**Hand-launched survey flying wing, 1,200 mm span**

**Who needs it and why**
- A hire firm rents electric flying wings to surveyors and farms for mapping. Crews change weekly and handle them roughly.
- 150 aircraft a year.

**Flying**
- Span 1,200 mm. Flying mass 1.23 kg with a 330 g camera.
- One hour in still air at its most economical speed.
- Safe to 100 km/h and 4 g.
- Drive power 250 W, from the firm's 3-cell packs: 11.1 V, 4,000 mAh, 43 x 135 x 25 mm, 290 g, XT60 plug.
- One person launches it by hand.
- It comes down on grass or stubble without a landing run, even after a drive or control fault, fit to fly again.

**Payload**
- Up to 0.5 kg, looking straight down and protected from the ground.
- Usual camera: body 110 x 63 x 36 mm; lens 62.6 mm across and 20.4 mm long, 8 mm off the body's middle.
- Flies with or without the camera, without ballast.

**Hire use**
- Packs into a case 650 x 450 x 350 mm inside, battery and camera apart.
- One person rigs it in five minutes with pocket tools.
- Battery and camera come out without tools. A damaged wing end or propeller is changed in the field.
- Easy to find in a crop.
- Dry weather, up to 35 °C.

**Cost**
- Airframe parts and assembly: 700 euros at most, without camera, battery and electronics.
- Tooling: 8,000 euros for the whole product.

**Design reasoning**

**What the hour and the throw allow**

The pack holds 11.1 V x 4 Ah = 44 Wh. A fifth must stay in to spare the cells, so an hour allows 35 W on average. The bought units, camera included, weigh about 0.9 kg. That leaves 0.33 kg for the airframe and wiring, so mass is the hardest target.

My estimate comes to 1.41 kg, or 1.58 kg with 0.5 kg aboard. At 4 g the lift is then 1.58 x 9.81 x 4 = 62 N. Each removable panel has about 0.29 of the 0.21 m² plan area and carries 18 N, so I take 20 N per panel. The payload pulls 0.5 x 9.81 x 4 = 20 N.

**Coming down without a run**

A belly landing needs a long, clear approach and working controls. A parachute needs neither, so a 1.2 m canopy goes in the body behind the camera.

At 100 km/h the air pressure is 473 Pa. A full canopy of 1.13 m² with a drag coefficient of 0.8 would pull 428 N. The light aircraft slows while the canopy fills, so I assume 0.4 of that, 170 N, all on one bridle leg. The front leg passes through a printed eye pegged into a rib. The rear leg goes round the wing joiner's centre sleeve. No cord loads a skin.

The lid is hinged at its rear edge and opens 100°, which makes a ramp over the propeller. A tension spring throws it open and two stretched elastic tapes push the pack out. A servo arm only bars the catch. The motor is braked a second before release.

**Propeller behind, battery in front**

A nose propeller would hit the ground first and take the room that the battery needs for balance. I put the motor at the tail and the battery in the nose, starting 40 mm behind the tip. The camera sits at 225 mm, close to the balance point. I estimate balance at 240 mm with the camera and 244 mm without, against a neutral point at 256 mm.

The motor draws 250 / 11.1 = 23 A and turns a 9 x 6 inch propeller directly. At 1,100 rpm/V it gives about 0.2 N·m. The propeller's axis is only 60 mm above the skids' soles and a blade is 113 mm long, so a blade that stops downward hits the ground. I allow 100 N at the hub. A folding propeller must replace this one, with a rubber band that holds its blades back once the motor stops, since no airstream does so under the canopy; its heavier hub takes a little of the balance margin. The firewall is 5 mm phenolic laminate, and two 1.5 mm plywood bearers tie it to the rear and main bulkheads. They are also the parachute bay's side walls.

**Where to cut the wing**

Two halves joined in the middle would be 600 x 510 mm, too wide for the case, and the cut would run through the hatch. I cut at 158 mm on each side. The body is then about 316 x 476 mm and each panel about 467 x 354 mm.

Both panels slide on one 10 x 8 mm carbon tube, 500 mm long. On each, a 4 mm pin 80 mm ahead of the tube sets the incidence, and one M3 screw locks a tab. Bending at the seam is 20 N x 192 mm = 3,840 N·mm. The tube's section modulus is 58 mm³, so the stress is 66 MPa, low for carbon.

**Skins that the tooling money can buy**

Carbon sandwich laid up in moulds would be lighter. With eight skins and covers per aircraft, that is 1,200 lay-ups a year, too much labour for the cost aim. I use thin ABS formed over simple tools, 0.5 mm thick. The skins part at the leading and trailing edges, so each draws straight off its tool.

At the support rib, 92 mm outside the seam, the bending is 2,000 N·mm. Over 18 mm of depth and half the chord the skin carries 2,000 / (18 x 0.5 x 87) = 2.6 MPa. That is little for ABS, but a wide thin sheet would buckle. Hard foam webs cut the clear width behind the spar there to about 25 mm, and flat sheet of that width buckles at 3.6 x 2,200 x (0.5/25)² = 3.2 MPa. Just outboard of the elevon rib some 65 mm of skin has no web: the same sum gives 0.5 MPa against a stress of about 1.3 MPa, so webs must be added there.

Ribs, spars, floor and bulkheads are laser-cut plywood, mostly 2 mm, slotted together so that they locate themselves. Winglets, elevons and fittings are printed in PA12. Moulds for so many small shapes would use up the tooling budget. Orange paint makes the aircraft easy to find.

**Elevon, servo and linkage**

Each elevon spans 218 mm with a mean chord of about 31 mm. At 100 km/h and full throw, with a hinge coefficient of 0.3, it needs 0.3 x 473 x 0.0068 x 0.031 = 0.03 N·m. The servo is rated at 0.18 N·m. Its 8 mm arm drives a 14.6 mm horn, which gives 0.33 N·m at the elevon.

45° of servo turn gives about 23° each way. An aramid strip under the upper skin is the hinge. The servo lies flat inside the wing behind a screwed cover, out of the airflow and out of harm's way in the case.

**Skids that are also the handle**

Two EVA foam skids, 12 mm wide, keep the belly and lens window some 20 mm off the ground. The thrower holds the aircraft by them, well ahead of the propeller, and the motor starts after the throw. Each stands under a plywood keel beam sized for 350 N.

If the foam gives 13 mm, the pair absorbs at most 700 N x 0.013 m = 9 J. Under the canopy the aircraft falls at about 5 m/s and brings 0.5 x 1.41 x 25 = 18 J. The soil and the canopy's real drag must make up the difference. This is a weak spot. The skids must be deeper, wider in softer foam so that they don't fold over, and cut away beside the lens where they would stand in the picture. With 0.5 kg aboard, 1.58 kg comes down at 5.3 m/s, so the foam must give at least 0.5 x 1.58 x 5.3² / 700 = 0.032 m; drop tests with that load and the added mass of all the changes must set depth and width. The model that follows has none of the changes I still ask for; skids, propeller, wing and the parachute's trigger all hold up its release.

**A supply that survives a drive fault**

The power board carries two 15 A fuses for the motor. A 5 V converter with its own fuse branches off ahead of them and feeds only the autopilot with its radios and sensors, and the parachute servo. The speed controller supplies the elevon servos, so a stalled elevon cannot stop the parachute.

The speed controller sits in cooling air that passes through slots in the belly. Servo leads run behind the spar to a plug at each seam, with enough slack to connect them before the panel goes home. Motor, servos, camera, radios, connectors and screws are bought.

**Building and opening it**

The plywood frame is built in the open and most of the electronics go onto it. It is bonded into the lower shell, and the upper shell closes it. Parachute, lid and release follow. The panels are closed separately, then take servo and linkage from outside.

In the field, half a turn of the nose latch frees the hatch. Battery and camera are held by hook-and-loop straps. The battery's front end lies under the nose, so it goes in tilted.

**Check against the brief**

- Span: met, 1,200 mm.
- Flying mass: missed. I estimate 1.41 kg, 15% over; formed sheet with webs and frames is the price of cheap tooling. Question to the buyer: may it weigh 1.41 kg plus what the larger wing and the other changes add, or may the airframe cost more for sandwich skins?
- One hour: narrowly missed by my estimate. With a lift-to-drag ratio of 10 at 49 km/h and a drive efficiency of 55%, it needs about 38 W including electronics, or 70 minutes to an empty pack but 56 with a fifth left in. Less drag or a more efficient propeller must bring it down to 35 W. Faster flight costs time, and so will the added mass and the deeper skids.
- 100 km/h and 4 g: missed as drawn, since the skin just outboard of the elevon rib would buckle; to be tested once webs are added there. Held only on its centre line, the hatch would lift up to 3 mm at its sides, so a hook on each side slides under the deck as it closes. The hooks slope at 45°, so their 0.3 mm of clearance and the 0.5 mm gap ahead of the hatch leave 0.3 + 0.5 = 0.8 mm of play there.
- Drive and pack: met. The motor is rated for 250 W at 11.1 V, and its 23 A is under the controller's 30 A. The pack has 1 mm to spare in width and 3.7 mm in length.
- Hand launch: missed in calm air. At a lift coefficient of 0.8 the slowest speed is about 42 km/h, so the throw needs some headwind. The wing needs more chord, at some cost in mass and drag; test throws in a calm with 0.5 kg aboard must show how much.
- Landing without a run, fit to fly again: missed as drawn, because of the skids' energy and the blade that can stop downward; to be tested once both are changed.
- Landing after a fault: a drive fault leaves the parachute its supply; release and opening load are to be tested at 100 km/h. Missed if the autopilot fails, since it alone commands the release servo: a separate trigger with its own small battery, which acts when the autopilot's signal stops, must be added.
- Payload: the camera fits and looks down through a window behind a 46 mm opening. Tall stubble can strike this 1 mm acrylic; drop tests must show whether it needs a guard. The 0.5 kg load at 4 g is to be tested.
- No ballast: to be tested. I estimate 16 mm of margin with the camera and 12 mm without, which is thin for estimated balance and neutral points. The larger wing and the propeller's hub shift these, so both margins must be worked out again before the first flight.
- Case: met as drawn, with a stack about 270 mm high. Squashed by the same share, the new skids are 20 x 32 / 13 = 49 mm deep and bring it to about 300 mm; the larger panels must stay within the case's 450 mm.
- Rigging in five minutes: to be timed. There is one screw and one plug per panel.
- Battery and camera without tools: met.
- Field changes: met. A panel comes off with one screw, the propeller with one nut.
- Rough handling: to be tested; if the 0.5 mm skins crack, they must be thicker.
- Easy to find: orange paint; to be tested in a crop.
- Dry weather at 35 °C: cooling to be tested. The belly slots let water in.
- Cost and tooling: not costed. Formed ABS, laser-cut plywood and printed fittings are chosen for both, but quotes must be set against the 700 and 8,000 euros before release.

Two more weaknesses remain. The skins may ripple in strong sun, so their buckling must be worked out again with the stiffness of hot ABS. Play of 0.05 mm in the servo arm's hole, in the clevis and in the horn's eye gives 0.15 / 14.6 rad = 0.6° at the elevon, before gear backlash; whether the elevons can flutter with it at 100 km/h is still to be worked out.

design.py (build123d, millimetres) builds the pieces and their assembly, and ends with product, the parts list, where each made piece names the folder of its shop programs. Part 1 of 4:

FILE: design.py
import math
from bisect import bisect
from functools import cache

from build123d import *


# Survey flying wing. x runs toward the port tip, y aft from the nose, z up from the plane in which the shells part.
# hand is 1 to port and -1 to starboard; side is 1 for the upper skin and -1 for the lower.

# ---- Lines of the aircraft
PARTING_Z = 60  # parting plane above the soles of the skids
ROOT_X, TIP_X = 158, 568  # panel seam; start of the winglet
ROOT_LE, LE_SWEEP, TE_SWEEP, DIHEDRAL = 156.5, 28, 16, 1
TE_CURVE = [(0, 430), (20, 415), (40, 402), (60, 392), (100, 378), (140, 368), (165, 364), (185, 363.5), (205, 367), (230, 374)]
THICKNESS, BLUNTNESS, CAMBER, REFLEX_AT = 0.11, 0.35, 0.38, 0.9  # reflexed wing section
POD = [  # y, half width, crown, belly
    (22, 35, 21, 17), (57, 48, 32, 32), (112, 63, 44, 46), (192, 73, 58, 56),
    (272, 81, 56, 47), (322, 81, 37, 33), (372, 78, 19, 20), (432, 70, 8, 10)]
POD_SHOULDER, POD_FADE, POD_BLEND = 100, 50, 33  # lean of the flanks, run-out to the trailing edge, fillet to the wing
POD_GONE = 140  # from here outward the body is plain wing
BELLY = [(0, 32), (100, 35), (160, 37), (215, 40), (250, 38.5), (280, 33.5), (310, 27), (350, 22.5), (390, 24), (432, 30)]  # y and depth of the flat that carries the skids
CHINE = 6  # blend from the flat to the flanks
TAIL_Y, TAIL_HALF, TAIL_RISE, TAIL_LONG = 416, 21, 13, 70  # motor fairing

# ---- Skins
SKIN = 0.5
GLUE_LINE, RIM_GAP, SEAM = 0.1, 0.08, 0.25  # each skin's distance from what is bonded on it, from the parting plane and from the panel seam
BOND = SKIN + 0.19  # depth under the outside at which frames and fittings are bonded
SNUG = SKIN + 0.12  # the same for a square edge on a steep skin
WALL = 0.8  # printed shells
ROUTER_R = 3  # inside corner of the servo bay in a trimmed skin
BODY_STATIONS = [0, 4, 8, 12, 16, 20, 24, 28, 32, 36, 40, 43, 46, 49, 52, 55, 58, 61, 65, 69, 73, 77, 82, 87, 93, 100, 108, 116, 124, 132, 140, 147, 153]
PANEL_STATIONS = [ROOT_X + SEAM, 168, 179, 191, 205, 222, 245, 275, 310, 355, 410, 465, 520, TIP_X - GLUE_LINE]

# ---- Hatch and parachute lid
CANOPY_FRONT, CANOPY_ARCS, CANOPY_SIDE = 54.5, [(30, 42), (110, 24), (280, 16), (600, 10.5)], 70  # radius and turn of each arc
ARCH_Y, ARCH_FLAT, ARCH_R = 273, 32, 64  # seam between hatch and lid
HINGE_Y, HINGE_LONG, HINGE_LEAF = 369, 24, 9.5
COVER_GAP = 0.5
KNOB_Y, LATCH_Y, STUD_Y, POST_Y = 190, 49, 316, 407
DETENT_AT, DETENT_HOLE, LATCH_TURN = 13, 3, 180  # the stud on the hatch under the latch
RISER_D, RISER_X, RISER_IN_Y, RISER_OUT_Y = 3, 78, 179, 286
RISER_EYE_D, RISER_EYE_DEEP = 9.6, 11
PITOT_X, PITOT_D, PITOT_OUT = -130, 4.8, 46

# ---- Elevons and their linkage
HINGE_AT = 0.75  # of the chord
ELEVON_X, ELEVON_GAP, HINGE_GAP, ELEVON_THROW = 348, 1, 0.45, 25
TAPE, TAPE_HALF, TAPE_LEAN = 0.5, 7, 1.2  # aramid hinge strip
HORN_X, HORN_AFT, HORN_PIN_AHEAD, HORN_PIN_UP, HORN_HIGH = 369, 7, 5, 14.5, 18.5
HORN_D, HORN_PITCH, HORN_LONG = 3, 0.5, 25  # the post is an M3 stud
LINK_LONG, ARM_OFFSET, SERVO_Z = 41, 7, 1.5  # servo ahead of the horn's pin and its arm inboard of it
ARM_HOLE, ARM_LONG, ARM_LEAN, SERVO_THROW = 8, 12, 4, 45  # the rod sits in the inner hole of an arm that leans aft, for equal throws
FAIRING_NOSE, FAIRING_MOUTH, FAIRING_HALF, FAIRING_HIGH = (379.5, 302), (372, 364), 8, 14

WINGLET_RUN, WINGLET_R, WINGLET_CANT, WINGLET_LEG = 10, 17, 84, 48
WINGLET_ROWS = [  # distance along the winglet, leading edge, trailing edge, share of the wing's thickness
    (9, 379.3, 473.4, 1), (17, 384.5, 476, 0.95), (26, 393.5, 479.5, 0.9), (36, 406, 484, 0.85), (59, 434, 496.5, 0.75), (83, 464, 510, 0.65)]
SPIGOT = 8

# ---- Openings in the underside
CAMERA_Y, APERTURE = 225, 46
VENTS, VENT_LONG, VENT_WIDE = [(hand * x, y) for x, y in ((12, 90), (52, 328), (64, 322)) for hand in (1, -1)], 22, 7
LOCK_X, LOCK_Y, LOCK_HOLE = 148, 222, 7
SERVO_BAY, SERVO_BAY_AT = (31, 39), (3.5, 6)  # size; outboard of the horn's line and aft of the servo's axis


def tan(degrees):
    return math.tan(math.radians(degrees))


def steps(a, b, count):
    return [a + (b - a) * k / count for k in range(count + 1)]


def ease(t):
    t = min(max(t, 0), 1)
    return t * t * (3 - 2 * t)


def faired(points):
    """The curve of a batten through the points, as a function."""
    xs, ys = zip(*points)
    h, bend = [b - a for a, b in zip(xs, xs[1:])], [0.0] * len(xs)
    for _ in range(50):
        for i in range(1, len(h)):
            kink = (ys[i + 1] - ys[i]) / h[i] - (ys[i] - ys[i - 1]) / h[i - 1]
            bend[i] = (6 * kink - h[i - 1] * bend[i - 1] - h[i] * bend[i + 1]) / (2 * (h[i - 1] + h[i]))

    def at(x):
        i = min(max(bisect(xs, x) - 1, 0), len(h) - 1)
        b = (x - xs[i]) / h[i]
        a = 1 - b
        return a * ys[i] + b * ys[i + 1] + ((a**3 - a) * bend[i] + (b**3 - b) * bend[i + 1]) * h[i] ** 2 / 6

    return at


def crossing(is_past, a, b):
    """The place between a and b from which on is_past holds."""
    for _ in range(45):
        a, b = (a, (a + b) / 2) if is_past((a + b) / 2) else ((a + b) / 2, b)
    return b


POD_ROWS = [(0, *POD[0][1:]), *POD]
pod_width_squared = faired([(0, 0), *[(y, half**2) for y, half, _, _ in POD]])
pod_aspect = faired([(y, (crown + belly) / 2 / half) for y, half, crown, belly in POD_ROWS])
pod_bias = faired([(y, (crown - belly) / (crown + belly)) for y, _, crown, belly in POD_ROWS])
belly_flat = faired(BELLY)
te_curve = faired([*TE_CURVE, *[(TE_CURVE[-1][0] + run, TE_CURVE[-1][1] + run * tan(TE_SWEEP)) for run in range(30, 420, 30)]])


def rounded_x(x, radius=20):
    """Distance from the centre line, rounded off there so that both halves meet without a crease."""
    return abs(x) if abs(x) > radius else (radius + x * x / radius) / 2


def wing_le(x):
    return ROOT_LE + (rounded_x(x) - ROOT_X) * tan(LE_SWEEP)


def trailing(x):
    return te_curve(rounded_x(x))


def foil_squared(s, chord):
    """Square of the wing's half thickness at the share s of its chord; negative ahead of it."""
    rest = 1 - min(max(s, 0), 1)
    return s * (1.3 * THICKNESS * chord * rest * (1 + BLUNTNESS * rest**6)) ** 2


def foil_bias(s):
    """The share by which camber raises the upper skin and flattens the lower."""
    return CAMBER * math.tanh(3 * math.sqrt(s)) * (1 - (s / REFLEX_AT) ** 4)


def depth_squared(x, y):
    """Square of the half thickness of wing and pod, blended."""
    le, te = wing_le(x), trailing(x)
    wing = foil_squared((y - le) / (te - le), te - le)
    if abs(x) > POD_GONE:
        return wing
    pod = (pod_aspect(y) * math.tanh((te - y) / POD_FADE)) ** 2 * (pod_width_squared(y) - x * x) / (1 + (x / POD_SHOULDER) ** 2)
    blend = (POD_BLEND * math.tanh((te - y) / POD_FADE / 2)) ** 2 * ease((POD_GONE - abs(x)) / POD_FADE) + 1e-9
    return max(wing, pod) + max(blend - abs(wing - pod), 0) ** 3 / (6 * blend**2)


@cache
def leading(x):
    return crossing(lambda y: depth_squared(x, y) > 0, -5, wing_le(x) + 5)


def height(x, y, side):
    """Distance of the outside from the parting plane."""
    s = min(max((y - wing_le(x)) / (trailing(x) - wing_le(x)), 0), 1)
    winged = ease((abs(x) - 30) / 75)
    bias = winged * foil_bias(s) * ease(3 * winged - 2 + 10 * s) + (1 - winged) * pod_bias(y)
    tail = TAIL_RISE * ease(0.88 - (TAIL_Y - y) / TAIL_LONG) * max(1 - (x / (TAIL_HALF + abs(TAIL_Y - min(y, TAIL_Y)) / 2)) ** 2, 0) ** 1.5
    full = RIM_GAP + math.sqrt(max(depth_squared(x, y), 0)) * (1 + side * bias) + SKIN * s * s + tail
    if side > 0 or abs(x) > POD_GONE:
        return full
    return min(full, belly_flat(y)) - max(CHINE - abs(full - belly_flat(y)), 0) ** 3 / (6 * CHINE**2)


def normal(x, y, side, e=1e-4):
    rise_x, rise_y = height(x + e, y, side) - height(x - e, y, side), height(x, y + e, side) - height(x, y - e, side)
    return Vector(-rise_x, -rise_y, side * 2 * e).normalized()


def level(x, y, side=1, inset=0.0):
    """z of the face that lies inset under the outside."""
    return side * (height(x, y, side) - inset / abs(normal(x, y, side).Z))


def on_skin(x, y, side=1, inset=0.0):
    """The plane that touches the outside there, with z pointing out of the aircraft."""
    out = normal(x, y, side)
    return Plane(Vector(x, y, level(x, y, side)) - out * inset, x_dir=Vector(0, side, 0).cross(out), z_dir=out)


def curve(points):
    return Edge.make_spline([Vector(p) for p in points], parameters=list(range(len(points))))


def band(first, second):
    """The flat face between two curves."""
    return Face(Wire([curve(first), Edge.make_line(first[-1], second[-1]), curve(second[::-1]), Edge.make_line(second[0], first[0])]))


def chord_shares(count):
    """Stations from leading to trailing edge, closest round the nose."""
    return [(1 - math.cos(t)) / (1 - math.cos(0.85 * math.pi)) for t in steps(0, 0.85 * math.pi, count)]


def skin_lines(x, side, count):
    """Outer and inner line of a skin at the station x."""
    outer, inner = [], []
    for s in chord_shares(count):
        y = leading(x) + s * (trailing(x) - leading(x))
        n = normal(x, min(max(y, leading(x) + 1e-6), trailing(x) - 1e-3), side, 1e-7 if s == 0 else 1e-4)
        n = Vector(0, n.Y, n.Z * (s > 0))
        outer.append(Vector(x, y, level(x, y, side) if s else side * RIM_GAP))
        inner.append(outer[-1] - n * (SKIN / n.length**2))
    return outer, inner


def body_stations(end):
    return [-end, *[-x for x in BODY_STATIONS[:0:-1]], *BODY_STATIONS, end]


def slab(rows, side, outer, inner, across=6):
    """A layer between two depths under the outside, over rows (y, x0, x1)."""
    return Solid.make_loft([band(*[[(x, y, level(x, y, side, inset)) for x in steps(x0, x1, across)] for inset in (outer, inner)]).outer_wire() for y, x0, x1 in rows])


def patch(x0, x1, y0, y1, side, outer, inner):
    return slab([(y, x0, x1) for y in steps(y0, y1, 6)], side, outer, inner)


def canopy_slab(outer, inner):
    half = faired([(38, 28), (100, 60), (180, 82), (260, 88), (335, 88), (365, 76), (390, 36), (414, 10)])
    return slab([(y, -half(y), half(y)) for y in steps(38, 414, 36)], 1, outer, inner, 24)


# ---- Outlines in plan
def canopy_outline(grow):
    """Hatch and lid together."""
    with BuildSketch() as plan:
        with BuildLine() as edge:
            at, heading = Vector(0, CANOPY_FRONT), Vector(1, 0)
            for radius, turn in CANOPY_ARCS:
                arc = JernArc(at, heading, radius, turn)
                at, heading = arc @ 1, arc % 1
            Polyline(at, at + heading * CANOPY_SIDE, (HINGE_LONG / 2 + 2, HINGE_Y), (0, HINGE_Y))
            mirror(edge.line, Plane.YZ)
        make_face()
        fillet([v for v in plan.vertices() if v.Y > at.Y + 1 and abs(v.X) > 1], 10)
        if grow:
            offset(amount=grow)
    return plan.sketch


def ahead_of_arch(grow):
    with BuildSketch() as plan:
        with Locations((0, ARCH_Y - 200)):
            RectangleRounded(2 * (ARCH_FLAT + ARCH_R + grow), 2 * (200 + grow), ARCH_R + grow)
    return plan.sketch


def hatch_outline(grow=0):
    with BuildSketch() as plan:
        add(canopy_outline(grow))
        add(ahead_of_arch(grow), mode=Mode.INTERSECT)
    return plan.sketch


def lid_outline(grow=0):
    with BuildSketch() as plan:
        add(canopy_outline(grow))
        add(ahead_of_arch(COVER_GAP - grow), mode=Mode.SUBTRACT)
    return plan.sketch


def hinge_point(x):
    """On the elevon's hinge, in the middle of the hinge strip."""
    y = wing_le(x) + HINGE_AT * (trailing(x) - wing_le(x))
    return Vector(x, y, level(x, y, 1, WALL + TAPE / 2))


HINGE_LINE = (hinge_point(TIP_X) - hinge_point(ELEVON_X)).normalized()
HINGE_SWEEP = math.degrees(math.atan2(HINGE_LINE.Y, HINGE_LINE.X))
ELEVON_UP = normal(HORN_X, hinge_point(HORN_X).Y, 1)
HINGE_PLANE = Plane(hinge_point(HORN_X), x_dir=HINGE_LINE, z_dir=ELEVON_UP - HINGE_LINE * ELEVON_UP.dot(HINGE_LINE))  # x along the hinge, y aft
STRIP_PLANE = Plane(HINGE_PLANE.location * Rot(-TAPE_LEAN, 0, 0))  # forward it rises to the skin
HORN = HINGE_PLANE.location * Pos(0, HORN_AFT)
HORN_PIN = HINGE_PLANE.from_local_coords((0, HORN_AFT - HORN_PIN_AHEAD, HORN_PIN_UP))
FORWARD = HINGE_LINE.cross(Vector(0, 0, 1)).normalized()
SERVO_PLANE = Plane(Vector(HORN_PIN.X, HORN_PIN.Y, SERVO_Z) + FORWARD * LINK_LONG, x_dir=HINGE_LINE, z_dir=FORWARD.cross(HINGE_LINE))  # x along the servo's axis, y aft
SERVO_PLAN = Location((SERVO_PLANE.origin.X, SERVO_PLANE.origin.Y), HINGE_SWEEP)


def elevon_cutout():
    with BuildSketch() as plan:
        ends = [hinge_point(x) - Vector(0, HINGE_GAP) for x in (ELEVON_X, TIP_X + 20)]
        Polygon(*[(p.X, p.Y) for p in ends], (TIP_X + 20, 520), (ELEVON_X, 520), align=None)
        fillet(plan.vertices().sort_by(Axis.Y)[0], 1.1)
    return plan.sketch


def servo_bay_outline(grow=0):
    with BuildSketch() as plan:
        with Locations(SERVO_PLAN * Pos(*SERVO_BAY_AT)):
            RectangleRounded(SERVO_BAY[0] + 2 * grow, SERVO_BAY[1] + 2 * grow, ROUTER_R + grow)
    return plan.sketch


def arm_slot_outline():
    with BuildSketch() as plan:
        nose, mouth = Vector(FAIRING_NOSE), Vector(FAIRING_MOUTH)
        with Locations(Location(nose + (mouth - nose) * 0.67, (mouth - nose).get_angle(Vector(0, 1)))):
            SlotOverall(34, 13.8, rotation=90)
        with Locations(tuple(ARM_EYE - HINGE_LINE * 1.3)[:2]):
            Circle(2.5)  # room to hook the rod in
    return plan.sketch


def belly_openings():
    with BuildSketch() as plan:
        with Locations((0, CAMERA_Y)):
            Circle(APERTURE / 2)
        with Locations(*VENTS):
            SlotOverall(VENT_LONG, VENT_WIDE, rotation=90)
        with Locations((LOCK_X, LOCK_Y), (-LOCK_X, LOCK_Y)):
            Circle(LOCK_HOLE / 2)
    return plan.sketch


# ---- Skins
def body_shell(side):
    with BuildPart() as shell:
        loft([band(*skin_lines(x, side, 36)) for x in body_stations(ROOT_X - SEAM)])
        split(bisect_by=Plane.XZ.offset(-TAIL_Y), keep=Keep.TOP)
        with Locations(Location((PITOT_X, leading(PITOT_X), 0), (90, 0, 0))):
            Cylinder(PITOT_D / 2 + 0.1, 30, mode=Mode.SUBTRACT)
    return shell.part


LID_HINGE = on_skin(0, HINGE_Y, 1, -0.6)
LATCH_PLANE, RISER_PLANE = on_skin(0, LATCH_Y, 1, -0.03), on_skin(RISER_X, RISER_IN_Y)
DETENT_PLANE = on_skin(0, LATCH_PLANE.from_local_coords((0, DETENT_AT)).Y, 1, -0.03)
HINGE_SCREWS, HINGE_BOSS = [(x, y) for y in (-6, 6) for x in (-8, 8)], 4.6  # the leaves sit on bosses that come through the skin


def hinge_holes(aft):
    return [LID_HINGE.location * Pos(x, y) for x, y in HINGE_SCREWS if (y > 0) == aft]


def upper_shell_holes():
    """Place and diameter of each drilled hole."""
    return [(on_skin(0, LATCH_Y).location, 6.8), (RISER_PLANE.location, RISER_EYE_D + 0.4), (Pos(0, POST_Y, level(0, POST_Y)), 3.2), *[(place, 5) for place in hinge_holes(True)]]


def lid_holes():
    return [(on_skin(0, STUD_Y).location, 3.2), *[(place, 5) for place in hinge_holes(False)]]


def hatch_holes():
    return [(on_skin(0, KNOB_Y).location, 3.2), (DETENT_PLANE.location, DETENT_HOLE)]


def make_upper_shell():
    with BuildPart() as shell:
        add(body_shell(1))
        extrude(canopy_outline(COVER_GAP), amount=70, dir=(0, 0, 1), mode=Mode.SUBTRACT)
        for place, d in upper_shell_holes():
            with Locations(place):
                Cylinder(d / 2, 8, mode=Mode.SUBTRACT)
    return shell.part


def make_lower_shell():
    with BuildPart() as shell:
        add(body_shell(-1))
        extrude(belly_openings(), amount=70, dir=(0, 0, -1), mode=Mode.SUBTRACT)
    return shell.part


def make_hatch():
    with BuildPart() as hatch:
        add(canopy_slab(0, SKIN))
        extrude(hatch_outline(), amount=70, dir=(0, 0, 1), mode=Mode.INTERSECT)
        for place, d in hatch_holes():
            with Locations(place):
                Cylinder(d / 2, 8, mode=Mode.SUBTRACT)
    return hatch.part


def riser_notch():
    with BuildSketch() as plan:
        with Locations((RISER_X - 3, RISER_OUT_Y - 0.5)):
            SlotOverall(18, RISER_D + 4)
    return plan.sketch


def lid_trim():
    with BuildSketch() as plan:
        add(lid_outline())
        add(riser_notch(), mode=Mode.SUBTRACT)
    return plan.sketch


def make_parachute_lid():
    with BuildPart() as lid:
        add(canopy_slab(0, SKIN))
        extrude(lid_trim(), amount=70, dir=(0, 0, 1), mode=Mode.INTERSECT)
        for place, d in lid_holes():
            with Locations(place):
                Cylinder(d / 2, 8, mode=Mode.SUBTRACT)
    return lid.part


@cache
def wing_skin(side):
    with BuildPart() as skin:
        loft([band(*skin_lines(x, side, 24)) for x in PANEL_STATIONS])
        extrude(elevon_cutout(), amount=30, both=True, mode=Mode.SUBTRACT)
        extrude(arm_slot_outline() if side > 0 else servo_bay_outline(), amount=30, both=True, mode=Mode.SUBTRACT)
    return skin.part


def make_port_upper_skin():
    return wing_skin(1)


def make_port_lower_skin():
    return wing_skin(-1)


def make_starboard_upper_skin():
    return mirror(wing_skin(1), Plane.YZ)


def make_starboard_lower_skin():
    return mirror(wing_skin(-1), Plane.YZ)


def wing_section(x, y0, y1, inset):
    """The wing's section at x between y0 and y1, inset under the outside."""
    return band(*[[(x, y, level(x, y, side, inset)) for y in steps(y0, y1, 8)] for side in (1, -1)])


def at_chord(x, share):
    return wing_le(x) + share * (trailing(x) - wing_le(x))


def winglet_section(run, inset=0.0):
    rows = [(0, wing_le(TIP_X), trailing(TIP_X), 1), *WINGLET_ROWS]
    le, te, share = (faired([(row[0], row[k]) for row in rows])(run) for k in (1, 2, 3))
    turn = min(max(run - WINGLET_RUN, 0) / WINGLET_R, math.radians(WINGLET_CANT))
    along, up = Vector(math.cos(turn), 0, math.sin(turn)), Vector(-math.sin(turn), 0, math.cos(turn))
    origin = Vector(TIP_X + WINGLET_RUN, 0, WINGLET_R) - up * WINGLET_R + along * (run - WINGLET_RUN - turn * WINGLET_R)

    def point(s, side):
        half = share * math.sqrt(foil_squared(s, te - le)) * (1 + side * foil_bias(s) * (1 - ease(run / 40)))
        return origin + Vector(0, le + s * (te - le), 0) + up * side * (half + RIM_GAP * min(50 * s, 1) + SKIN * s * s - inset)

    if inset:
        return band(*[[point(s, side) for s in steps(0.05 + run / 2000, 0.86 - run / 400, 8)] for side in (1, -1)])
    outline = [point(s, 1) for s in chord_shares(16)[:0:-1]] + [point(s, -1) for s in chord_shares(16)]
    return Face(Wire([curve(outline), Edge.make_line(outline[-1], outline[0])]))


@cache
def winglet():
    whole = WINGLET_RUN + WINGLET_R * math.radians(WINGLET_CANT) + WINGLET_LEG
    plug = lambda x, first, last, inset: wing_section(x, at_chord(x, first), at_chord(x, last), inset)
    with BuildPart() as tip:
        loft([winglet_section(run) for run in steps(GLUE_LINE, whole, 18)])
        loft([plug(x, 0.06, 0.66, BOND) for x in (TIP_X - SPIGOT, TIP_X + 1.5)], ruled=True)
        loft([winglet_section(run, WALL + 0.03) for run in steps(2.5, whole - 4, 15)], mode=Mode.SUBTRACT)
        loft([plug(x, 0.11, 0.6, BOND + WALL + 0.1) for x in (TIP_X - SPIGOT - 1, TIP_X + 4)], ruled=True, mode=Mode.SUBTRACT)
    return tip.part


def make_port_winglet():
    return winglet()


def make_starboard_winglet():
    return mirror(winglet(), Plane.YZ)


def elevon_section(x, wall=0.0):
    """Its front is bevelled under the hinge strip, for the downward throw."""
    hinge = hinge_point(x)
    bevel = tan(ELEVON_THROW + 5) * (hinge.Z - level(x, hinge.Y, -1))
    end = crossing(lambda y: level(x, y, 1, wall) - level(x, y, -1, wall) < 0.8, hinge.Y, trailing(x)) if wall else trailing(x) - 0.01
    fronts = {1: hinge.Y + HINGE_GAP + 0.1 + 1.6 * wall, -1: hinge.Y + HINGE_GAP + 0.6 + bevel + 0.8 * wall}
    return band(*[[(x, y, level(x, y, side, wall)) for y in steps(fronts[side], end, 4)] for side in (1, -1)])


def hinge_strip_outline(grow=0):
    with BuildSketch() as plan:
        inner, outer = [(hinge_point(x) - hinge_point(HORN_X)).dot(HINGE_LINE) for x in (ELEVON_X + 5, TIP_X - 5)]
        with Locations(((inner + outer) / 2, 0)):
            Rectangle(outer - inner + 2 * grow, 2 * TAPE_HALF + 2 * grow)
        with Locations((0, HORN_AFT + 2)):
            RectangleRounded(8 - 2 * grow, 11 - 2 * grow, 2, mode=Mode.SUBTRACT)  # round the horn's hard point
    return plan.sketch


@cache
def elevon():
    inner, outer = ELEVON_X + ELEVON_GAP, TIP_X - ELEVON_GAP
    with BuildPart() as flap:
        loft([elevon_section(x) for x in (inner, outer)], ruled=True)
        for ends in ((inner - 1, HORN_X - 8), (HORN_X + 4, outer + 1)):  # hollow on both sides of the horn
            loft([elevon_section(x, WALL + 0.05) for x in ends], ruled=True, mode=Mode.SUBTRACT)
        extrude(STRIP_PLANE * hinge_strip_outline(0.3), amount=TAPE / 2 + 0.1, both=True, mode=Mode.SUBTRACT)
        with Locations(HORN):
            Cylinder((HORN_D - HORN_PITCH) / 2, 20, mode=Mode.SUBTRACT)  # tapped M3 for the horn post
    return flap.part


def make_port_elevon():
    return elevon()


def make_starboard_elevon():
    return mirror(elevon(), Plane.YZ)


def fairing_section(t, wall=0.0):
    """At the share t of the way from its nose to its mouth."""
    nose, mouth = Vector(FAIRING_NOSE), Vector(FAIRING_MOUTH)
    at, full = nose + (mouth - nose) * t, 1 - (1 - min(t / 0.6, 1)) ** 2
    rise = (FAIRING_HIGH + level(*FAIRING_MOUTH) - level(at.X, at.Y)) * (0.08 + 0.87 * full + 0.05 * t)
    with BuildSketch(Plane((at.X, at.Y, level(at.X, at.Y) - 2), x_dir=(mouth - nose).cross(Vector(0, 0, 1)), z_dir=nose - mouth)) as arch:
        Ellipse(FAIRING_HALF * (0.3 + 0.7 * full) - wall, rise + 2 - wall)
    return arch.sketch


@cache
def fairing():
    with BuildPart() as blister:
        loft([fairing_section(t) for t in steps(0, 1, 10)])
        loft([fairing_section(t, WALL + 0.1) for t in steps(0.08, 1.02, 10)], mode=Mode.SUBTRACT)
        add(patch(FAIRING_MOUTH[0] - 14, FAIRING_NOSE[0] + 12, FAIRING_NOSE[1] - 4, FAIRING_MOUTH[1] + 6, 1, -GLUE_LINE, 25), mode=Mode.SUBTRACT)
    return blister.part


def make_port_fairing():
    return fairing()


def make_starboard_fairing():
    return mirror(fairing(), Plane.YZ)


# ---- Plywood frame
PLY, PLAY = 2, 0.2  # aircraft plywood; play of a tab in its slot
FRAME_THICK, LEDGE = 1, 6  # the printed seat under hatch and lid
UNDER_FRAME = BOND + FRAME_THICK + 0.15
NOSE_FORMER_Y, FRONT_BULKHEAD_Y, MAIN_BULKHEAD_Y, REAR_BULKHEAD_Y = 37, 170, 277, 352
INNER_RIB_X, JOINT_RIB_X, ROOT_RIB_X = 84, ROOT_X - SEAM - PLY / 2, ROOT_X + SEAM + PLY / 2
SUPPORT_RIB_X, ELEVON_RIB_X, OUTER_RIB_X = 250, ELEVON_X - PLY / 2 - GLUE_LINE, 460
FLOOR_Z, FLOOR_HALF, FLOOR_LEG = -16, 56, (34, 49)  # top of the floor; its legs beside the lens
FLOOR_TAB_X, FLOOR_TAB, GUSSET = 44, 10, (10, 18)  # GUSSET: corners of the front bulkhead's bay
BEAM_X, BEAM_FRONT, BEAM_TABS, BEAM_HALVING = 35.5, 72, (110, 183), -28  # keel beams from the floor down to the belly, over the skids
SKID_WIDE, SKID_ENDS, SKID_SOLE = 12, (166, 300), (188, 288)  # the soles lie on both sides of the balance point
TAB, TAB_Z = 6, 2.5  # tabs of bulkheads, spars and ribs; also the height of the halving joints
SPAR_Y, SPAR_SWEEP, WEB_AHEAD = 202, 25.8, 4
STRINGER, STRINGERS = 3, {
    "A": ((ROOT_RIB_X, 275), (SUPPORT_RIB_X, 275)), "B": ((SUPPORT_RIB_X, 275), (ELEVON_RIB_X, 316)), "C": ((204, 282), (ELEVON_RIB_X, 338)),
    "D": ((ROOT_RIB_X, 292), (ELEVON_RIB_X, 360)), "E": ((ROOT_RIB_X, 320), (ELEVON_RIB_X, 382)), "F": ((408, 353), (TIP_X - SPIGOT, 418))}
RIM_LAP, STRIP_BUTT, RIB_END = 5.5, 360, 3.6  # each skin's lap on the leading edge's strips, and where these butt; a rib's depth at its tail
TRAILING_WIDE, TRAILING_THICK, TRAILING_Z = 6, 1.5, -0.1
JOINER_Y, JOINER_Z, JOINER_D, JOINER_BORE, JOINER_LONG = 266, 4, 10, 8, 500
SLEEVE_D, SLEEVE_BORE = 11, 10.1
PIN_Y, PIN_Z, PIN_D, PIN_LONG, PIN_OUT, PIN_POINT = 186, 2.5, 4, 36, 24, 5  # the pin is home on its full diameter before the tab arrives
PIN_SOCKET_D, PIN_SOCKET_LONG, PIN_SOCKET_FOOT = 6, 8, (13, 3.5)  # holds the pin behind the root rib; diameter and height of its foot
TONGUE_WIDE, TONGUE_HEAD = 12, (8, 20)  # the panel's locking tab
PLUG_Y, PLUG_Z, PLUG_SIZE = 244, 3, (12, 8, 3)  # three pins at 2.54; the plug hangs on its slack lead, and goes in by hand before the panel is pushed home
LEAD_SLOT, LEAD_YS = (9.5, 4.5), {SUPPORT_RIB_X: 254, ELEVON_RIB_X: 305}  # the servo's plug passes
ANCHOR_Z, ANCHOR_D, BRIDLE_X = 2, 5, -65  # the bridle's front leg is knotted under the riser eye, which is pegged in the inner rib; its rear leg goes round the centre sleeve

# ---- Equipment
BATTERY, BATTERY_Y, STRAP_Y, STRAP_WIDE, STRAP_THICK = (43, 135, 25), 40, 110, 16, 1
STOP_Y, STOP_HIGH, STOP_PEGS = BATTERY_Y + BATTERY[1] + 1.7, 10, [(-13, 4), (13, 4)]  # behind the battery, with room to tilt it out
XT60, XT60_Y = (16, 16, 8), 135  # one half of the connector; where its halves meet on top of the battery
BULLET_D, BULLET_LONG = 4.6, 16  # a mated pair of 3.5 mm bullet connectors
BOARD, BOARD_X, BOARD_Y, BOARD_LIFT, BOARD_HOLES, BOARD_CORNER = (29, 58, 1.6), 39, 139, 5, (22, 51), 2
BATTERY_PADS, ESC_PADS = [(-4, -25), (4, -25)], [(-4, -5), (4, -5)]  # on the board: plus, minus
AVIONICS_PLUG, RELEASE_PLUG = (0, 21.5), (11, 18.8)
ESC, ESC_ALONG = (9, 46, 24), 28  # on the outside of the port motor bearer, in the cooling air
CAMERA, CAMERA_X, LENS_D, LENS_LONG = (110, 63, 36), -8, 62.6, 20.4  # the body lies off the lens's axis
DAMPER, CRADLE_BASE, CRADLE_WALL, CRADLE_HIGH, CRADLE_PLAY = 5, 1.2, 1.2, 7, 0.6
CAMERA_Z = FLOOR_Z + DAMPER + CRADLE_BASE
WINDOW_D, WINDOW_Z = 50, -36.5
AUTOPILOT, AUTOPILOT_AT, PAD = (38, 48, 13), (-43.5, 142), 2
GPS, GPS_AT, STAND = (22, 22, 8), (-35.5, 93), (14, 18, 18)
RADIO, RADIO_AT, RECEIVER, RECEIVER_AT = (34, 7, 20), (36, 11), (26, 6, 16), (-40, 13)  # x and z on the main bulkhead
AIRSPEED, AIRSPEED_AT = (18, 16, 9), (-46, 181)
AERIAL_D, AERIAL_X = 5, (104, 152)
CHUTE_Z, CHUTE = -12, [(279, 102, 32), (302, 88, 35.5), (350, 58, 14)]  # underside of the packed canopy; y, width and top of its sections
SLING_X, SLING_WIDE, SLING_THICK, SLING_LIPS = 17, 25, 0.7, (35, 12.5)  # two elastic tapes across the bay's mouth, which the pack stretches down; z of their slots
CHECK_WIDE, CHECK_THICK, CHECK_EYE, CHECK_FOLD = 8, 0.5, (296, 39), 13  # the tape that checks the lid; y and z of its eye; its slack lies folded
CHECK_EYE_THICK, CHEEK_TOE = 4, (5, 4.5, 3)  # x, length and height of the toes that back the rear bulkhead where the taut tape bends over it
DRIVER_WINDOW = (20, 17)  # in the rear bulkhead, for a driver to the motor's screws

# ---- Servos, 8 mm wing type
SERVO, SERVO_AXIS_IN, LUG_PITCH, LUG_DOWN, LUG_THICK = (23.5, 8, 20), 5.5, 28, 7, 1.5
ARM_Z, ARM_THICK, SPLINE_D = 3.2, 1.6, 4
LUGS = [SERVO_AXIS_IN - SERVO[0] / 2 + way * LUG_PITCH / 2 for way in (1, -1)]
COVER_SCREWS = [(-7, -9), (14, 21.5)]
RELEASE_Y, RELEASE_Z, RELEASE_TURN, LID_OPENS = 270, 38, 65, 100  # the open lid leans aft, as a ramp over the propeller
ROD_D, ROD_R, ROD_CRANK, ROD_START, ROD_STRAIGHT, ROD_THREAD, ROD_END = 2, 3, 11, 9, 11, 10, 10.6
CLEVIS_LONG, CLEVIS_WIDE, CLEVIS_HIGH, CLEVIS_PIN_D, LINK_PLAY = 16, 5, 4.4, 2, 0.05
CLIP_GROOVE, CLIP_THICK, KEEPER_AT = 1.5, 0.4, ARM_OFFSET + ARM_THICK / 2 + 0.05
PILOT = 1.6  # for the 2 mm thread-forming screws

# ---- Drive
FIREWALL_Y, FIREWALL_THICK, FIREWALL_HALF, PHASE_HOLE_Z = TAIL_Y + 0.5, 5, 17, -9
BEARER, BEARER_TOP, BEARER_TAB = 1.5, 23, 7  # the bearers tie the firewall to both bulkheads, and are the parachute bay's side walls
PHASE_CROSSING = 373  # where the phase wires pass the bearer
BEARER_ENDS = (54, MAIN_BULKHEAD_Y + PLY / 2), (13, FIREWALL_Y - FIREWALL_THICK)
MOTOR_D, MOTOR_LONG, MOTOR_BASE, STATOR_D, STATOR_LONG = 28, 25, 3.5, 22, 15
MOTOR_HOLES = [(8, 0), (-8, 0), (0, 9.5), (0, -9.5)]  # the 16 x 19 M3 pattern
SHAFT_D, SHAFT_LONG = 5, 27
DRIVER_D, DRIVER_LONG, HUB_D, HUB_LONG, SPINNER_D, SPINNER_LONG, SPINNER_THREAD = 14, 9, 17, 11, 11, 14, 8.4
PROP_PITCH, PROP_ANGLE = 152, 7
BLADE = [(6, 9, 7), (14, 11, 5), (24, 17.5, 3.6), (36, 22.5, 2.8), (52, 24, 2.4), (72, 21.5, 2), (90, 16.5, 1.6), (103, 11.5, 1.2), (110, 7.5, 1), (113, 3.5, 0.8)]  # radius, chord, thickness

# ---- Small fittings on the deck
KNOB_D, KNOB_HIGH, KNOB_NECK, KNOB_STUD = 12, 4.5, (8, 2), 7.5
LATCH_HUB, LATCH_LONG, LATCH_WIDE, LATCH_THICK = 8, 17, 9, 2
DETENT_R, DETENT_HIGH, LUG_R, LUG_ARC, LUG_HIGH = 2.3, 0.9, 3, 70, 2  # under the latch: the detent's cone, and the lug that runs between two stops
KNUCKLE_R, LEAF_THICK = 1.3, 0.6
STUD_FLANGE, POST_D, POST_HIGH, NECK_D, NECK_LONG, HEAD_D = 8, 4, 10, 2.4, 5, 3.6
PEG_D, STUD_PEG, POST_PEG = 3, 6, 8
SPRING_D, SPRING_WIRE, SPRING_COILS, SPRING_FREE = 4, 0.4, 66, 33
FOOT_D, FOOT_HIGH = 9, 3  # the horn's foot is its post's lock nut
KEEL_THICK, KEEL_DEEP, HINGE_PAD, CHEEK = 2.5, 6.5, 4, (13.5, 17.5)  # stiffen lid and deck at the hinge
BOSS_DEEP, HATCH_DRAW = 3, 45  # pads under latch and knob; slope at which the hatch's tongue draws out
HATCH_RIB, HATCH_RIB_END = 0.85, 1.5  # thickness of the ribs under the hatch, and their depth at the ends
HATCH_BOWS = [(115, 45, 6), (178, 60, 7), (241, 66, 9)]  # y, half length and depth of the ribs across it; they end short of the seat
HOOK_Y, HOOK_X = 212, (66, 70)  # the hatch's side hooks: rear edge of their notches in the seat, and the fingers' sides

BOTTOM, TOP = (Align.CENTER, Align.CENTER, Align.MIN), (Align.CENTER, Align.CENTER, Align.MAX)


def upright(x, y, heading):
    """The plane of a plate that stands on the parting plane: its x runs along the heading, its y up."""
    along = Vector(1, 0, 0).rotate(Axis.Z, heading)
    return Plane((x, y, 0), x_dir=along, z_dir=along.cross(Vector(0, 0, 1)))


def plane_between(start, end):
    run = Vector(end) - Vector(start)
    return upright(*start, math.degrees(math.atan2(run.Y, run.X)))


def rib_plane(x):
    return upright(x, 0, 90)


def bulkhead_plane(y):
    return upright(0, y, 0)


SPAR_PLANE = upright(ROOT_X, SPAR_Y, SPAR_SWEEP)
WEB_START = hinge_point(ELEVON_X) + FORWARD * WEB_AHEAD
WEB_PLANE = upright(WEB_START.X, WEB_START.Y, HINGE_SWEEP)
BEARER_PLANE = plane_between(*BEARER_ENDS)
BEARER_TOE = -BEARER_PLANE.x_dir.X / BEARER_PLANE.x_dir.Y  # inward run for each millimetre aft


def along_bearer(y):
    return (y - BEARER_PLANE.origin.Y) / BEARER_PLANE.x_dir.Y


def bearer_x(y):
    return BEARER_PLANE.from_local_coords((along_bearer(y), 0)).X


def slanted_slot(thick, crossed, slope):
    """Width of the slot in one plate for another, crossed thick, that passes it at a slope."""
    return crossed * math.hypot(1, slope) + thick * abs(slope) + PLAY


def edge_under_skin(plane, u0, u1, side, inset, thick=PLY):
    faces = lambda u: [plane.from_local_coords((u, 0, w)) for w in (-thick / 2, thick / 2)]
    return [(u, side * min(side * level(p.X, p.Y, side, inset) for p in faces(u))) for u in steps(u0, u1, max(round((u1 - u0) / 4), 6))]


def room(plane, u0, u1, top=BOND, thick=PLY, bottom=BOND):
    """What a plate in that plane can fill between the skins."""
    return band(edge_under_skin(plane, u0, u1, 1, top, thick), edge_under_skin(plane, u0, u1, -1, bottom, thick))


def frame_notch(plane, half):
    edge = edge_under_skin(plane, -half, half, 1, UNDER_FRAME)
    return band(edge, [(u, 70) for u, _ in edge])


def rib_tail(x):
    return crossing(lambda y: level(x, y, 1, BOND) - level(x, y, -1, BOND) < RIB_END, at_chord(x, 0.5), trailing(x))


def plate(outline, thick=PLY):
    with BuildPart() as flat:
        extrude(outline, amount=thick / 2, both=True)
    return flat.part


def floor_slots(x):
    with BuildSketch() as slots:
        with Locations(*{(x, FLOOR_Z - PLY / 2), (-x, FLOOR_Z - PLY / 2)}):
            Rectangle(FLOOR_TAB + PLAY, PLY + PLAY)
    return slots.sketch


def sling_slots(z):
    with BuildSketch() as slots:
        with Locations((0, z)), GridLocations(2 * SLING_X, 0, 2, 1):
            SlotOverall(SLING_WIDE + 1.6, 1.5)
    return slots.sketch


def through_bulkhead(y, frame_half):
    """A bulkhead from joint rib to joint rib, halved over the inner ribs and the keel beams."""
    with BuildSketch() as outline:
        add(room(bulkhead_plane(y), -JOINT_RIB_X + PLY / 2, JOINT_RIB_X - PLY / 2))
        add(frame_notch(bulkhead_plane(y), frame_half), mode=Mode.SUBTRACT)
        with Locations((JOINT_RIB_X - 1.1, TAB_Z), (1.1 - JOINT_RIB_X, TAB_Z)):
            Rectangle(2 * PLY, TAB)
        with Locations((INNER_RIB_X, TAB_Z - 20), (-INNER_RIB_X, TAB_Z - 20)):
            Rectangle(PLY + PLAY, 40, mode=Mode.SUBTRACT)
        with Locations((BEAM_X, BEAM_HALVING - 10), (-BEAM_X, BEAM_HALVING - 10)):
            Rectangle(PLY + PLAY, 20, mode=Mode.SUBTRACT)
    return outline.sketch


def make_nose_former():
    with BuildSketch() as outline:
        add(room(bulkhead_plane(NOSE_FORMER_Y), -35, 35, top=SNUG, bottom=SNUG))
        add(floor_slots(0), mode=Mode.SUBTRACT)
        with GridLocations(30, 0, 2, 1):
            Circle(11.5, mode=Mode.SUBTRACT)
    return plate(outline.sketch)


def make_front_bulkhead():
    wide = FLOOR_HALF + PLAY / 2
    bay = [(wide - GUSSET[0], FLOOR_Z - PLY), (wide - GUSSET[0], FLOOR_Z), (wide, FLOOR_Z + GUSSET[1]), (wide, 80)]
    with BuildSketch() as outline:
        add(through_bulkhead(FRONT_BULKHEAD_Y, 73.5))
        Polygon(*bay, *[(-x, z) for x, z in bay[::-1]], align=None, mode=Mode.SUBTRACT)
        with Locations((0, -27.5)), GridLocations(19, 0, 3, 1):
            SlotOverall(14, 9, mode=Mode.SUBTRACT)  # cooling air
        with Locations((-105, 3), (105, 3), (138, 3)):
            SlotOverall(24, 10, mode=Mode.SUBTRACT)
        with Locations((0, 5)), GridLocations(2 * 69, 0, 2, 1):
            Circle(6, mode=Mode.SUBTRACT)
        with Locations((PITOT_X, 0)):
            Circle(PITOT_D / 2 + 0.1, mode=Mode.SUBTRACT)
    return plate(outline.sketch)


def make_main_bulkhead():
    """The parachute bay's front wall: its two windows lie behind the lifting tapes."""
    arm_top = RELEASE_Z + ARM_Z + ARM_THICK / 2 + 0.15
    with BuildSketch() as outline:
        add(through_bulkhead(MAIN_BULKHEAD_Y, 79.5))
        add([floor_slots(FLOOR_TAB_X), sling_slots(SLING_LIPS[0])], mode=Mode.SUBTRACT)
        with Locations((-5, arm_top)):
            RectangleRounded(22, 3, 0.5, align=(Align.CENTER, Align.MAX), mode=Mode.SUBTRACT)  # the release arm swings here, and the roof takes the lid's push
        with Locations((0, 6)), GridLocations(2 * SLING_X, 0, 2, 1):
            RectangleRounded(SLING_WIDE - 2, 36, 6, mode=Mode.SUBTRACT)
        with Locations((0, -22.5)):
            SlotOverall(58, 11, mode=Mode.SUBTRACT)
        with Locations((0, TAB_Z)), GridLocations(2 * bearer_x(MAIN_BULKHEAD_Y), 0, 2, 1):
            Rectangle(slanted_slot(PLY, BEARER, BEARER_TOE), 2 * TAB + PLAY, mode=Mode.SUBTRACT)
        with Locations((0, 3)), GridLocations(2 * 120, 0, 2, 1):
            SlotOverall(54, 11, mode=Mode.SUBTRACT)
        with Locations((0, 2)), GridLocations(2 * 68, 0, 2, 1):
            RectangleRounded(19, 21, 5, mode=Mode.SUBTRACT)  # the speed controller's leads and cooling air
        with Locations((BRIDLE_X, level(BRIDLE_X, MAIN_BULKHEAD_Y))):
            SlotOverall(16, RISER_D + 2, rotation=90, mode=Mode.SUBTRACT)  # the bridle's rear leg
    return plate(outline.sketch)


def make_rear_bulkhead():
    half = INNER_RIB_X - PLY / 2 - GLUE_LINE
    with BuildSketch() as outline:
        add(room(bulkhead_plane(REAR_BULKHEAD_Y), -half, half, UNDER_FRAME))
        add(sling_slots(SLING_LIPS[1]), mode=Mode.SUBTRACT)
        RectangleRounded(*DRIVER_WINDOW, 2, mode=Mode.SUBTRACT)
        with Locations((0, -15)), GridLocations(2 * bearer_x(REAR_BULKHEAD_Y), 0, 2, 1):
            Rectangle(slanted_slot(PLY, BEARER, BEARER_TOE), 30, mode=Mode.SUBTRACT)
        with GridLocations(2 * 44, 0, 2, 1):
            RectangleRounded(18, 14, 4, mode=Mode.SUBTRACT)  # phase wires
        with Locations((0, 0.5)), GridLocations(2 * 67, 0, 2, 1):
            SlotOverall(19, 7, mode=Mode.SUBTRACT)
        with Locations((0, level(0, REAR_BULKHEAD_Y))):
            Rectangle(KEEL_THICK + 1.5, 2 * KEEL_DEEP + 2, mode=Mode.SUBTRACT)
    return plate(outline.sketch)


def make_motor_bearer():
    lean = BEARER / 2 * BEARER_TOE + GLUE_LINE
    end, frame_end = along_bearer(BEARER_ENDS[1][1]) - lean, along_bearer(HINGE_Y + 6)
    under_frame = edge_under_skin(BEARER_PLANE, along_bearer(CHUTE[1][0]), frame_end, 1, UNDER_FRAME, BEARER)
    with BuildSketch() as outline:
        add(room(BEARER_PLANE, lean, end, SNUG, BEARER, SNUG))
        add(band(under_frame, [(u, 70) for u, _ in under_frame]), mode=Mode.SUBTRACT)
        with Locations((0, BEARER_TOP)):
            Rectangle(frame_end, 40, align=Align.MIN, mode=Mode.SUBTRACT)
        with Locations((lean, TAB_Z)):
            Rectangle(2 * PLY, 2 * TAB)
        with Locations((end, 0)):
            Rectangle(2 * FIREWALL_THICK, BEARER_TAB)
        with Locations((along_bearer(REAR_BULKHEAD_Y), 15)):
            Rectangle(slanted_slot(BEARER, PLY, BEARER_TOE), 30, mode=Mode.SUBTRACT)
        with Locations((along_bearer(PHASE_CROSSING), 0)):
            SlotOverall(20, 11, mode=Mode.SUBTRACT)  # phase wires
        with Locations((22, CHUTE_Z - 5)):
            SlotOverall(32, 6, mode=Mode.SUBTRACT)  # below the pack
    return plate(outline.sketch, BEARER)


def make_floor():
    front, rear, bay = NOSE_FORMER_Y + PLY / 2, MAIN_BULKHEAD_Y - PLY / 2, CAMERA_Y - FLOOR_LEG[0]
    half = [(16, front), (24, 50), (27, 66), (42, 82), (53, 110), (FLOOR_HALF, 140), (FLOOR_HALF, bay - 2), (FLOOR_LEG[1], bay + 5), (FLOOR_LEG[1], rear)]
    with BuildSketch() as outline:
        Polygon(*half, *[(-x, y) for x, y in half[::-1]], align=None)
        with Locations((0, front), (FLOOR_TAB_X, rear), (-FLOOR_TAB_X, rear)):
            Rectangle(FLOOR_TAB, 2 * PLY)
        with Locations((0, bay)):
            RectangleRounded(2 * FLOOR_LEG[0], 120, 12, align=(Align.CENTER, Align.MIN), mode=Mode.SUBTRACT)  # the lens hangs here
        for x, y, wide, long in ((0, 72, 34, 48), (0, 144, 44, 42), (0, STRAP_Y - 0.5, 28, 15), (45, BOARD_Y, 11, 38), (-45, AUTOPILOT_AT[1], 11, 32)):
            with Locations((x, y)):
                RectangleRounded(wide, long, 5, mode=Mode.SUBTRACT)
        with Locations((0, STRAP_Y)), GridLocations(BATTERY[0] + STRAP_THICK, 0, 2, 1):
            SlotOverall(STRAP_WIDE + 4, 2.5, rotation=90, mode=Mode.SUBTRACT)
        with Locations((0, FRONT_BULKHEAD_Y)), GridLocations(2 * FLOOR_HALF, 0, 2, 1):
            Rectangle(2 * GUSSET[0], PLY + PLAY, mode=Mode.SUBTRACT)
        with Locations(*[(0, y) for y in BEAM_TABS]), GridLocations(2 * BEAM_X, 0, 2, 1):
            Rectangle(PLY + PLAY, FLOOR_TAB + PLAY, mode=Mode.SUBTRACT)
        with Locations((0, STOP_Y)), Locations(*STOP_PEGS):
            Circle((PEG_D + PLAY) / 2, mode=Mode.SUBTRACT)
    return plate(outline.sketch)


def make_floor_beam():
    """Takes a skid's push straight up to the floor and both bulkheads. Epoxy fillets on both sides spread its foot over the skid's width."""
    top, rear = FLOOR_Z - PLY, MAIN_BULKHEAD_Y + PLY / 2
    belly = edge_under_skin(rib_plane(BEAM_X), BEAM_FRONT, rear, -1, BOND)
    with BuildSketch() as outline:
        add(band(belly, [(y, top) for y, _ in belly]))
        with Locations(*[(y, top) for y in BEAM_TABS]):
            Rectangle(FLOOR_TAB, 2 * PLY)
        with Locations((FRONT_BULKHEAD_Y, BEAM_HALVING + 10), (MAIN_BULKHEAD_Y, BEAM_HALVING + 10)):
            Rectangle(PLY + PLAY, 20, mode=Mode.SUBTRACT)
        for y, long, high in ((104, 20, 7), (128, 18, 7), (198, 17, 10), (220, 17, 10), (242, 17, 10), (262, 13, 8)):
            with Locations((y, (top + level(BEAM_X, y, -1, BOND)) / 2)):
                SlotOverall(long, high, mode=Mode.SUBTRACT)
    return plate(outline.sketch)


def make_belly_skid():
    """A runner of EVA foam, which gives two thirds of its depth in a landing. The thrower holds the aircraft by the pair"""
    belly = edge_under_skin(rib_plane(BEAM_X), *SKID_ENDS, -1, -GLUE_LINE, 0)
    with BuildSketch() as outline:
        with BuildLine():
            add(curve(belly))
            FilletPolyline(belly[0], (SKID_ENDS[0], belly[0][1] - 3), *[(y, -PARTING_Z) for y in SKID_SOLE], (SKID_ENDS[1], belly[-1][1] - 3), belly[-1], radius=3)
        make_face()
    return plate(outline.sketch, SKID_WIDE)

def make_inner_rib():
    with BuildSketch() as outline:
        add(room(rib_plane(INNER_RIB_X), leading(INNER_RIB_X) + 10, rib_tail(INNER_RIB_X + 1)))
        with Locations((FRONT_BULKHEAD_Y, TAB_Z + 20), (MAIN_BULKHEAD_Y, TAB_Z + 20)):
            Rectangle(PLY + PLAY, 40, mode=Mode.SUBTRACT)
        with Locations((JOINER_Y, JOINER_Z)):
            Circle((SLEEVE_D + PLAY) / 2, mode=Mode.SUBTRACT)
        for y, z, long, high in ((149, 2, 28, 14), (205, 3.5, 24, 18), (238, 3.5, 32, 18), (306, 2, 42, 12), (341, 1, 18, 5)):
            with Locations((y, z)):
                SlotOverall(long, high, mode=Mode.SUBTRACT)
        with Locations((RISER_IN_Y, ANCHOR_Z)):
            Circle((ANCHOR_D + PLAY) / 2, mode=Mode.SUBTRACT)
    return plate(outline.sketch)


def seam_rib(x):
    """What the two ribs at the seam have in common."""
    with BuildSketch() as outline:
        add(room(rib_plane(x), leading(x) + 3, rib_tail(x)))
        with Locations((JOINER_Y, JOINER_Z)):
            Circle((SLEEVE_D + PLAY) / 2, mode=Mode.SUBTRACT)
        with Locations((PIN_Y, PIN_Z)):
            Circle((PIN_D + PLAY) / 2, mode=Mode.SUBTRACT)
        with Locations((301, 1.5)):
            SlotOverall(36, 8, mode=Mode.SUBTRACT)
    return outline.sketch


def make_joint_rib():
    with BuildSketch() as outline:
        add(seam_rib(JOINT_RIB_X))
        with Locations((FRONT_BULKHEAD_Y, TAB_Z), (MAIN_BULKHEAD_Y, TAB_Z)):
            Rectangle(PLY + PLAY, TAB + PLAY, mode=Mode.SUBTRACT)
        with Locations((LOCK_Y, 0)):
            Rectangle(TONGUE_WIDE + 1, PLY + 1.2, mode=Mode.SUBTRACT)  # the tab passes freely
        with Locations((PLUG_Y, PLUG_Z)):
            Rectangle(PLUG_SIZE[1] + PLAY, PLUG_SIZE[2] + PLAY, mode=Mode.SUBTRACT)
        with Locations((202, 3.5)):
            SlotOverall(19, 13, mode=Mode.SUBTRACT)  # reaches the probe's hoses
    return plate(outline.sketch)


SLANT = slanted_slot(PLY, PLY, tan(SPAR_SWEEP))  # slot for a tab that comes in at the spar's sweep
PANEL_RIBS = (SUPPORT_RIB_X, ELEVON_RIB_X, OUTER_RIB_X)
SPAR_SLOTS = [  # station, length, height; short where the shear is high
    *[(x, 18, 10) for x in (175, 195, 215, 235)], *[(x, 19, 9) for x in (267, 288, 309, 330)], (376, 50, 7), (430, 50, 6), (487, 44, 5), (533, 44, 4)]


def spar_y(x):
    return SPAR_Y + (x - ROOT_X) * tan(SPAR_SWEEP)


def along_spar(x):
    return (x - ROOT_X) / math.cos(math.radians(SPAR_SWEEP))


def make_root_rib():
    with BuildSketch() as outline:
        add(seam_rib(ROOT_RIB_X))
        with Locations((spar_y(ROOT_RIB_X), TAB_Z)):
            Rectangle(SLANT, TAB + PLAY, mode=Mode.SUBTRACT)
        with Locations((LOCK_Y, 0)):
            Rectangle(TONGUE_WIDE + PLAY, PLY + PLAY, mode=Mode.SUBTRACT)
        with Locations((PLUG_Y, PLUG_Z)):
            SlotOverall(21, 12, mode=Mode.SUBTRACT)  # clears the servo's plug, and takes its lead
        with Locations((173, 2.5)):
            SlotOverall(11, 7, mode=Mode.SUBTRACT)
    return plate(outline.sketch)


def make_spar():
    shoulder = along_spar(ROOT_RIB_X + PLY / 2) + PLY / 2 * tan(SPAR_SWEEP) + GLUE_LINE
    with BuildSketch() as outline:
        add(room(SPAR_PLANE, shoulder, along_spar(TIP_X - SPIGOT - 1)))
        with Locations((shoulder, TAB_Z)):
            Rectangle(3.4, TAB)
        with Locations(*[(along_spar(x), TAB_Z) for x in PANEL_RIBS]):
            Rectangle(SLANT, TAB - 1 + PLAY, mode=Mode.SUBTRACT)
        for x, long, high in SPAR_SLOTS:
            with Locations((along_spar(x), TAB_Z + 0.5 * (x < OUTER_RIB_X))):
                SlotOverall(long, high, mode=Mode.SUBTRACT)
    return plate(outline.sketch)


def halvings(name):
    """For each rib that the stringer crosses: its x, and y, z and the slope of the joint."""
    (x0, y0), (x1, y1) = STRINGERS[name]
    slope = (y1 - y0) / (x1 - x0)
    crossings = {x: y0 + (x - x0) * slope for x in PANEL_RIBS if x0 < x < x1}
    return {x: (y, (level(x, y, 1) + level(x, y, -1)) / 2, slope) for x, y in crossings.items()}


def stringer(name):
    start, end = STRINGERS[name]
    plane = plane_between(start, end)
    clear = (PLY / 2 + GLUE_LINE + STRINGER / 2 * plane.x_dir.Y) / plane.x_dir.X
    with BuildSketch() as outline:
        add(room(plane, clear, math.dist(start, end) - clear, thick=STRINGER))
        for x, (y, z, slope) in halvings(name).items():
            with Locations((math.dist(start, (x, y)), z - 10)):
                Rectangle(slanted_slot(STRINGER, PLY, slope), 20, mode=Mode.SUBTRACT)
    return plate(outline.sketch, STRINGER)


def make_stringer_a():
    return stringer("A")


def make_stringer_b():
    return stringer("B")


def make_stringer_c():
    return stringer("C")


def make_stringer_d():
    return stringer("D")


def make_stringer_e():
    return stringer("E")


def make_stringer_f():
    return stringer("F")


def panel_rib(x, tail, slots):
    """From the spar, which takes its tab, back to tail."""
    front = spar_y(x) + SLANT / 2
    with BuildSketch() as outline:
        add(room(rib_plane(x), front, tail))
        with Locations((front - 0.5, TAB_Z)):
            Rectangle(5, TAB - 1)
        if x in LEAD_YS:
            with Locations((LEAD_YS[x], TAB_Z)):
                SlotOverall(*LEAD_SLOT, rotation=90 * (x == SUPPORT_RIB_X), mode=Mode.SUBTRACT)
        for y, z, slope in [halvings(name)[x] for name in STRINGERS if x in halvings(name)]:
            with Locations((y, z + 10)):
                Rectangle(slanted_slot(PLY, STRINGER, slope), 20, mode=Mode.SUBTRACT)
        for y, long, high in slots:
            with Locations((y, 2)):
                SlotOverall(long, high, mode=Mode.SUBTRACT)
    return outline.sketch


SLEEVE_END_Z = JOINER_Z - (SUPPORT_RIB_X - ROOT_X) * tan(DIHEDRAL)


def make_support_rib():
    with BuildSketch() as outline:
        add(panel_rib(SUPPORT_RIB_X, rib_tail(SUPPORT_RIB_X), [(287, 14, 8), (312.5, 14, 6)]))
        with Locations((JOINER_Y, SLEEVE_END_Z)):
            Circle((SLEEVE_D + PLAY) / 2, mode=Mode.SUBTRACT)
    return plate(outline.sketch)


def make_elevon_rib():
    return plate(panel_rib(ELEVON_RIB_X, rib_tail(ELEVON_RIB_X), [(336, 36, 6)]))


def make_outer_rib():
    return plate(panel_rib(OUTER_RIB_X, hinge_point(OUTER_RIB_X).Y - TAPE_HALF - 1.2, [(361, 14, 6), (387, 12, 4)]))


def make_hinge_web():
    return plate(room(WEB_PLANE, -0.5, (TIP_X - 2 - WEB_START.X) / HINGE_LINE.X, WALL + TAPE + 0.02))


def make_joiner_stop():
    with BuildSketch() as outline:
        Circle(SLEEVE_D / 2 + 1)
    return plate(outline.sketch)


def rim_section(x):
    """A crescent that lies in the leading edge and laps both skins."""
    nose = Vector(x, leading(x))
    inward = Vector(leading(x - 0.1) - leading(x + 0.1), 0.2).normalized()

    def lip(side, lap, inset):
        at = lambda run: tuple(nose + inward * run)[:2]
        point = on_skin(*at(crossing(lambda run: math.hypot(run, height(*at(run), side)) > lap, 0, lap)), side, inset).origin
        return (point - nose).dot(inward), point.Z

    def line(laps, inset, middle):
        halves = [[nose + inward * run + Vector(0, 0, z) for run, z in [lip(side, lap, inset) for lap in laps]] for side in (1, -1)]
        return [*halves[0][::-1], nose + inward * middle, *halves[1]]

    return line(steps(0, RIM_LAP, 3)[1:], BOND, BOND), line([0.65 * RIM_LAP, RIM_LAP], BOND + WALL + 0.05, BOND + WALL + 0.3)


def make_nose_rim():
    with BuildPart() as rim:
        loft([band(*rim_section(x)) for x in body_stations(ROOT_X - 5.5) if abs(x) != BODY_STATIONS[-1]])
        with Locations(Location((PITOT_X, leading(PITOT_X), 0), (90, 0, 0))):
            Cylinder(PITOT_D / 2 + 0.1, 30, mode=Mode.SUBTRACT)
    return rim.part


LEADING_PLANE = Plane((ROOT_X, ROOT_LE), x_dir=Vector(1, 0, 0).rotate(Axis.Z, LE_SWEEP))


@cache
def leading_strip(x0, x1):
    with BuildPart() as strip:
        loft([LEADING_PLANE.to_local_coords(band(*rim_section(x))) for x in steps(x0, x1, 2)])
    return strip.part


def make_port_leading_strip():
    return leading_strip(ROOT_X + 6, STRIP_BUTT - SEAM)


def make_starboard_leading_strip():
    return mirror(make_port_leading_strip(), Plane.XY)


def make_port_outer_strip():
    return leading_strip(STRIP_BUTT + SEAM, TIP_X - SPIGOT - 1)


def make_starboard_outer_strip():
    return mirror(make_port_outer_strip(), Plane.XY)


def trailing_strip(xs):
    """Lies in the trailing edge behind the ribs, bedded in filled epoxy that is squeezed out to the edge."""
    rear = lambda x: crossing(lambda y: min(height(x, y, side) - side * TRAILING_Z for side in (1, -1)) < TRAILING_THICK / 2 + SKIN + GLUE_LINE, rib_tail(x), trailing(x))
    return plate(band(*[[(x, rear(x) - ahead) for x in xs] for ahead in (TRAILING_WIDE, 0)]), TRAILING_THICK)


def make_tail_rim():
    return trailing_strip(steps(22, ROOT_X - 1, 45))


def make_trailing_strip():
    return trailing_strip(steps(ROOT_X + 1, ELEVON_X - 1, 18))


def make_wing_tab():
    shoulder = ROOT_RIB_X + PLY / 2 + GLUE_LINE - LOCK_X
    with BuildSketch() as outline:
        with Locations((shoulder / 2 - 2.5, 0)):
            Rectangle(shoulder + 7, TONGUE_WIDE)
        chamfer(outline.vertices().group_by(Axis.X)[0], 3)
        with Locations((shoulder + TONGUE_HEAD[0] / 2, 0)):
            Rectangle(*TONGUE_HEAD)
        Circle(1.7, mode=Mode.SUBTRACT)
    return plate(outline.sketch)
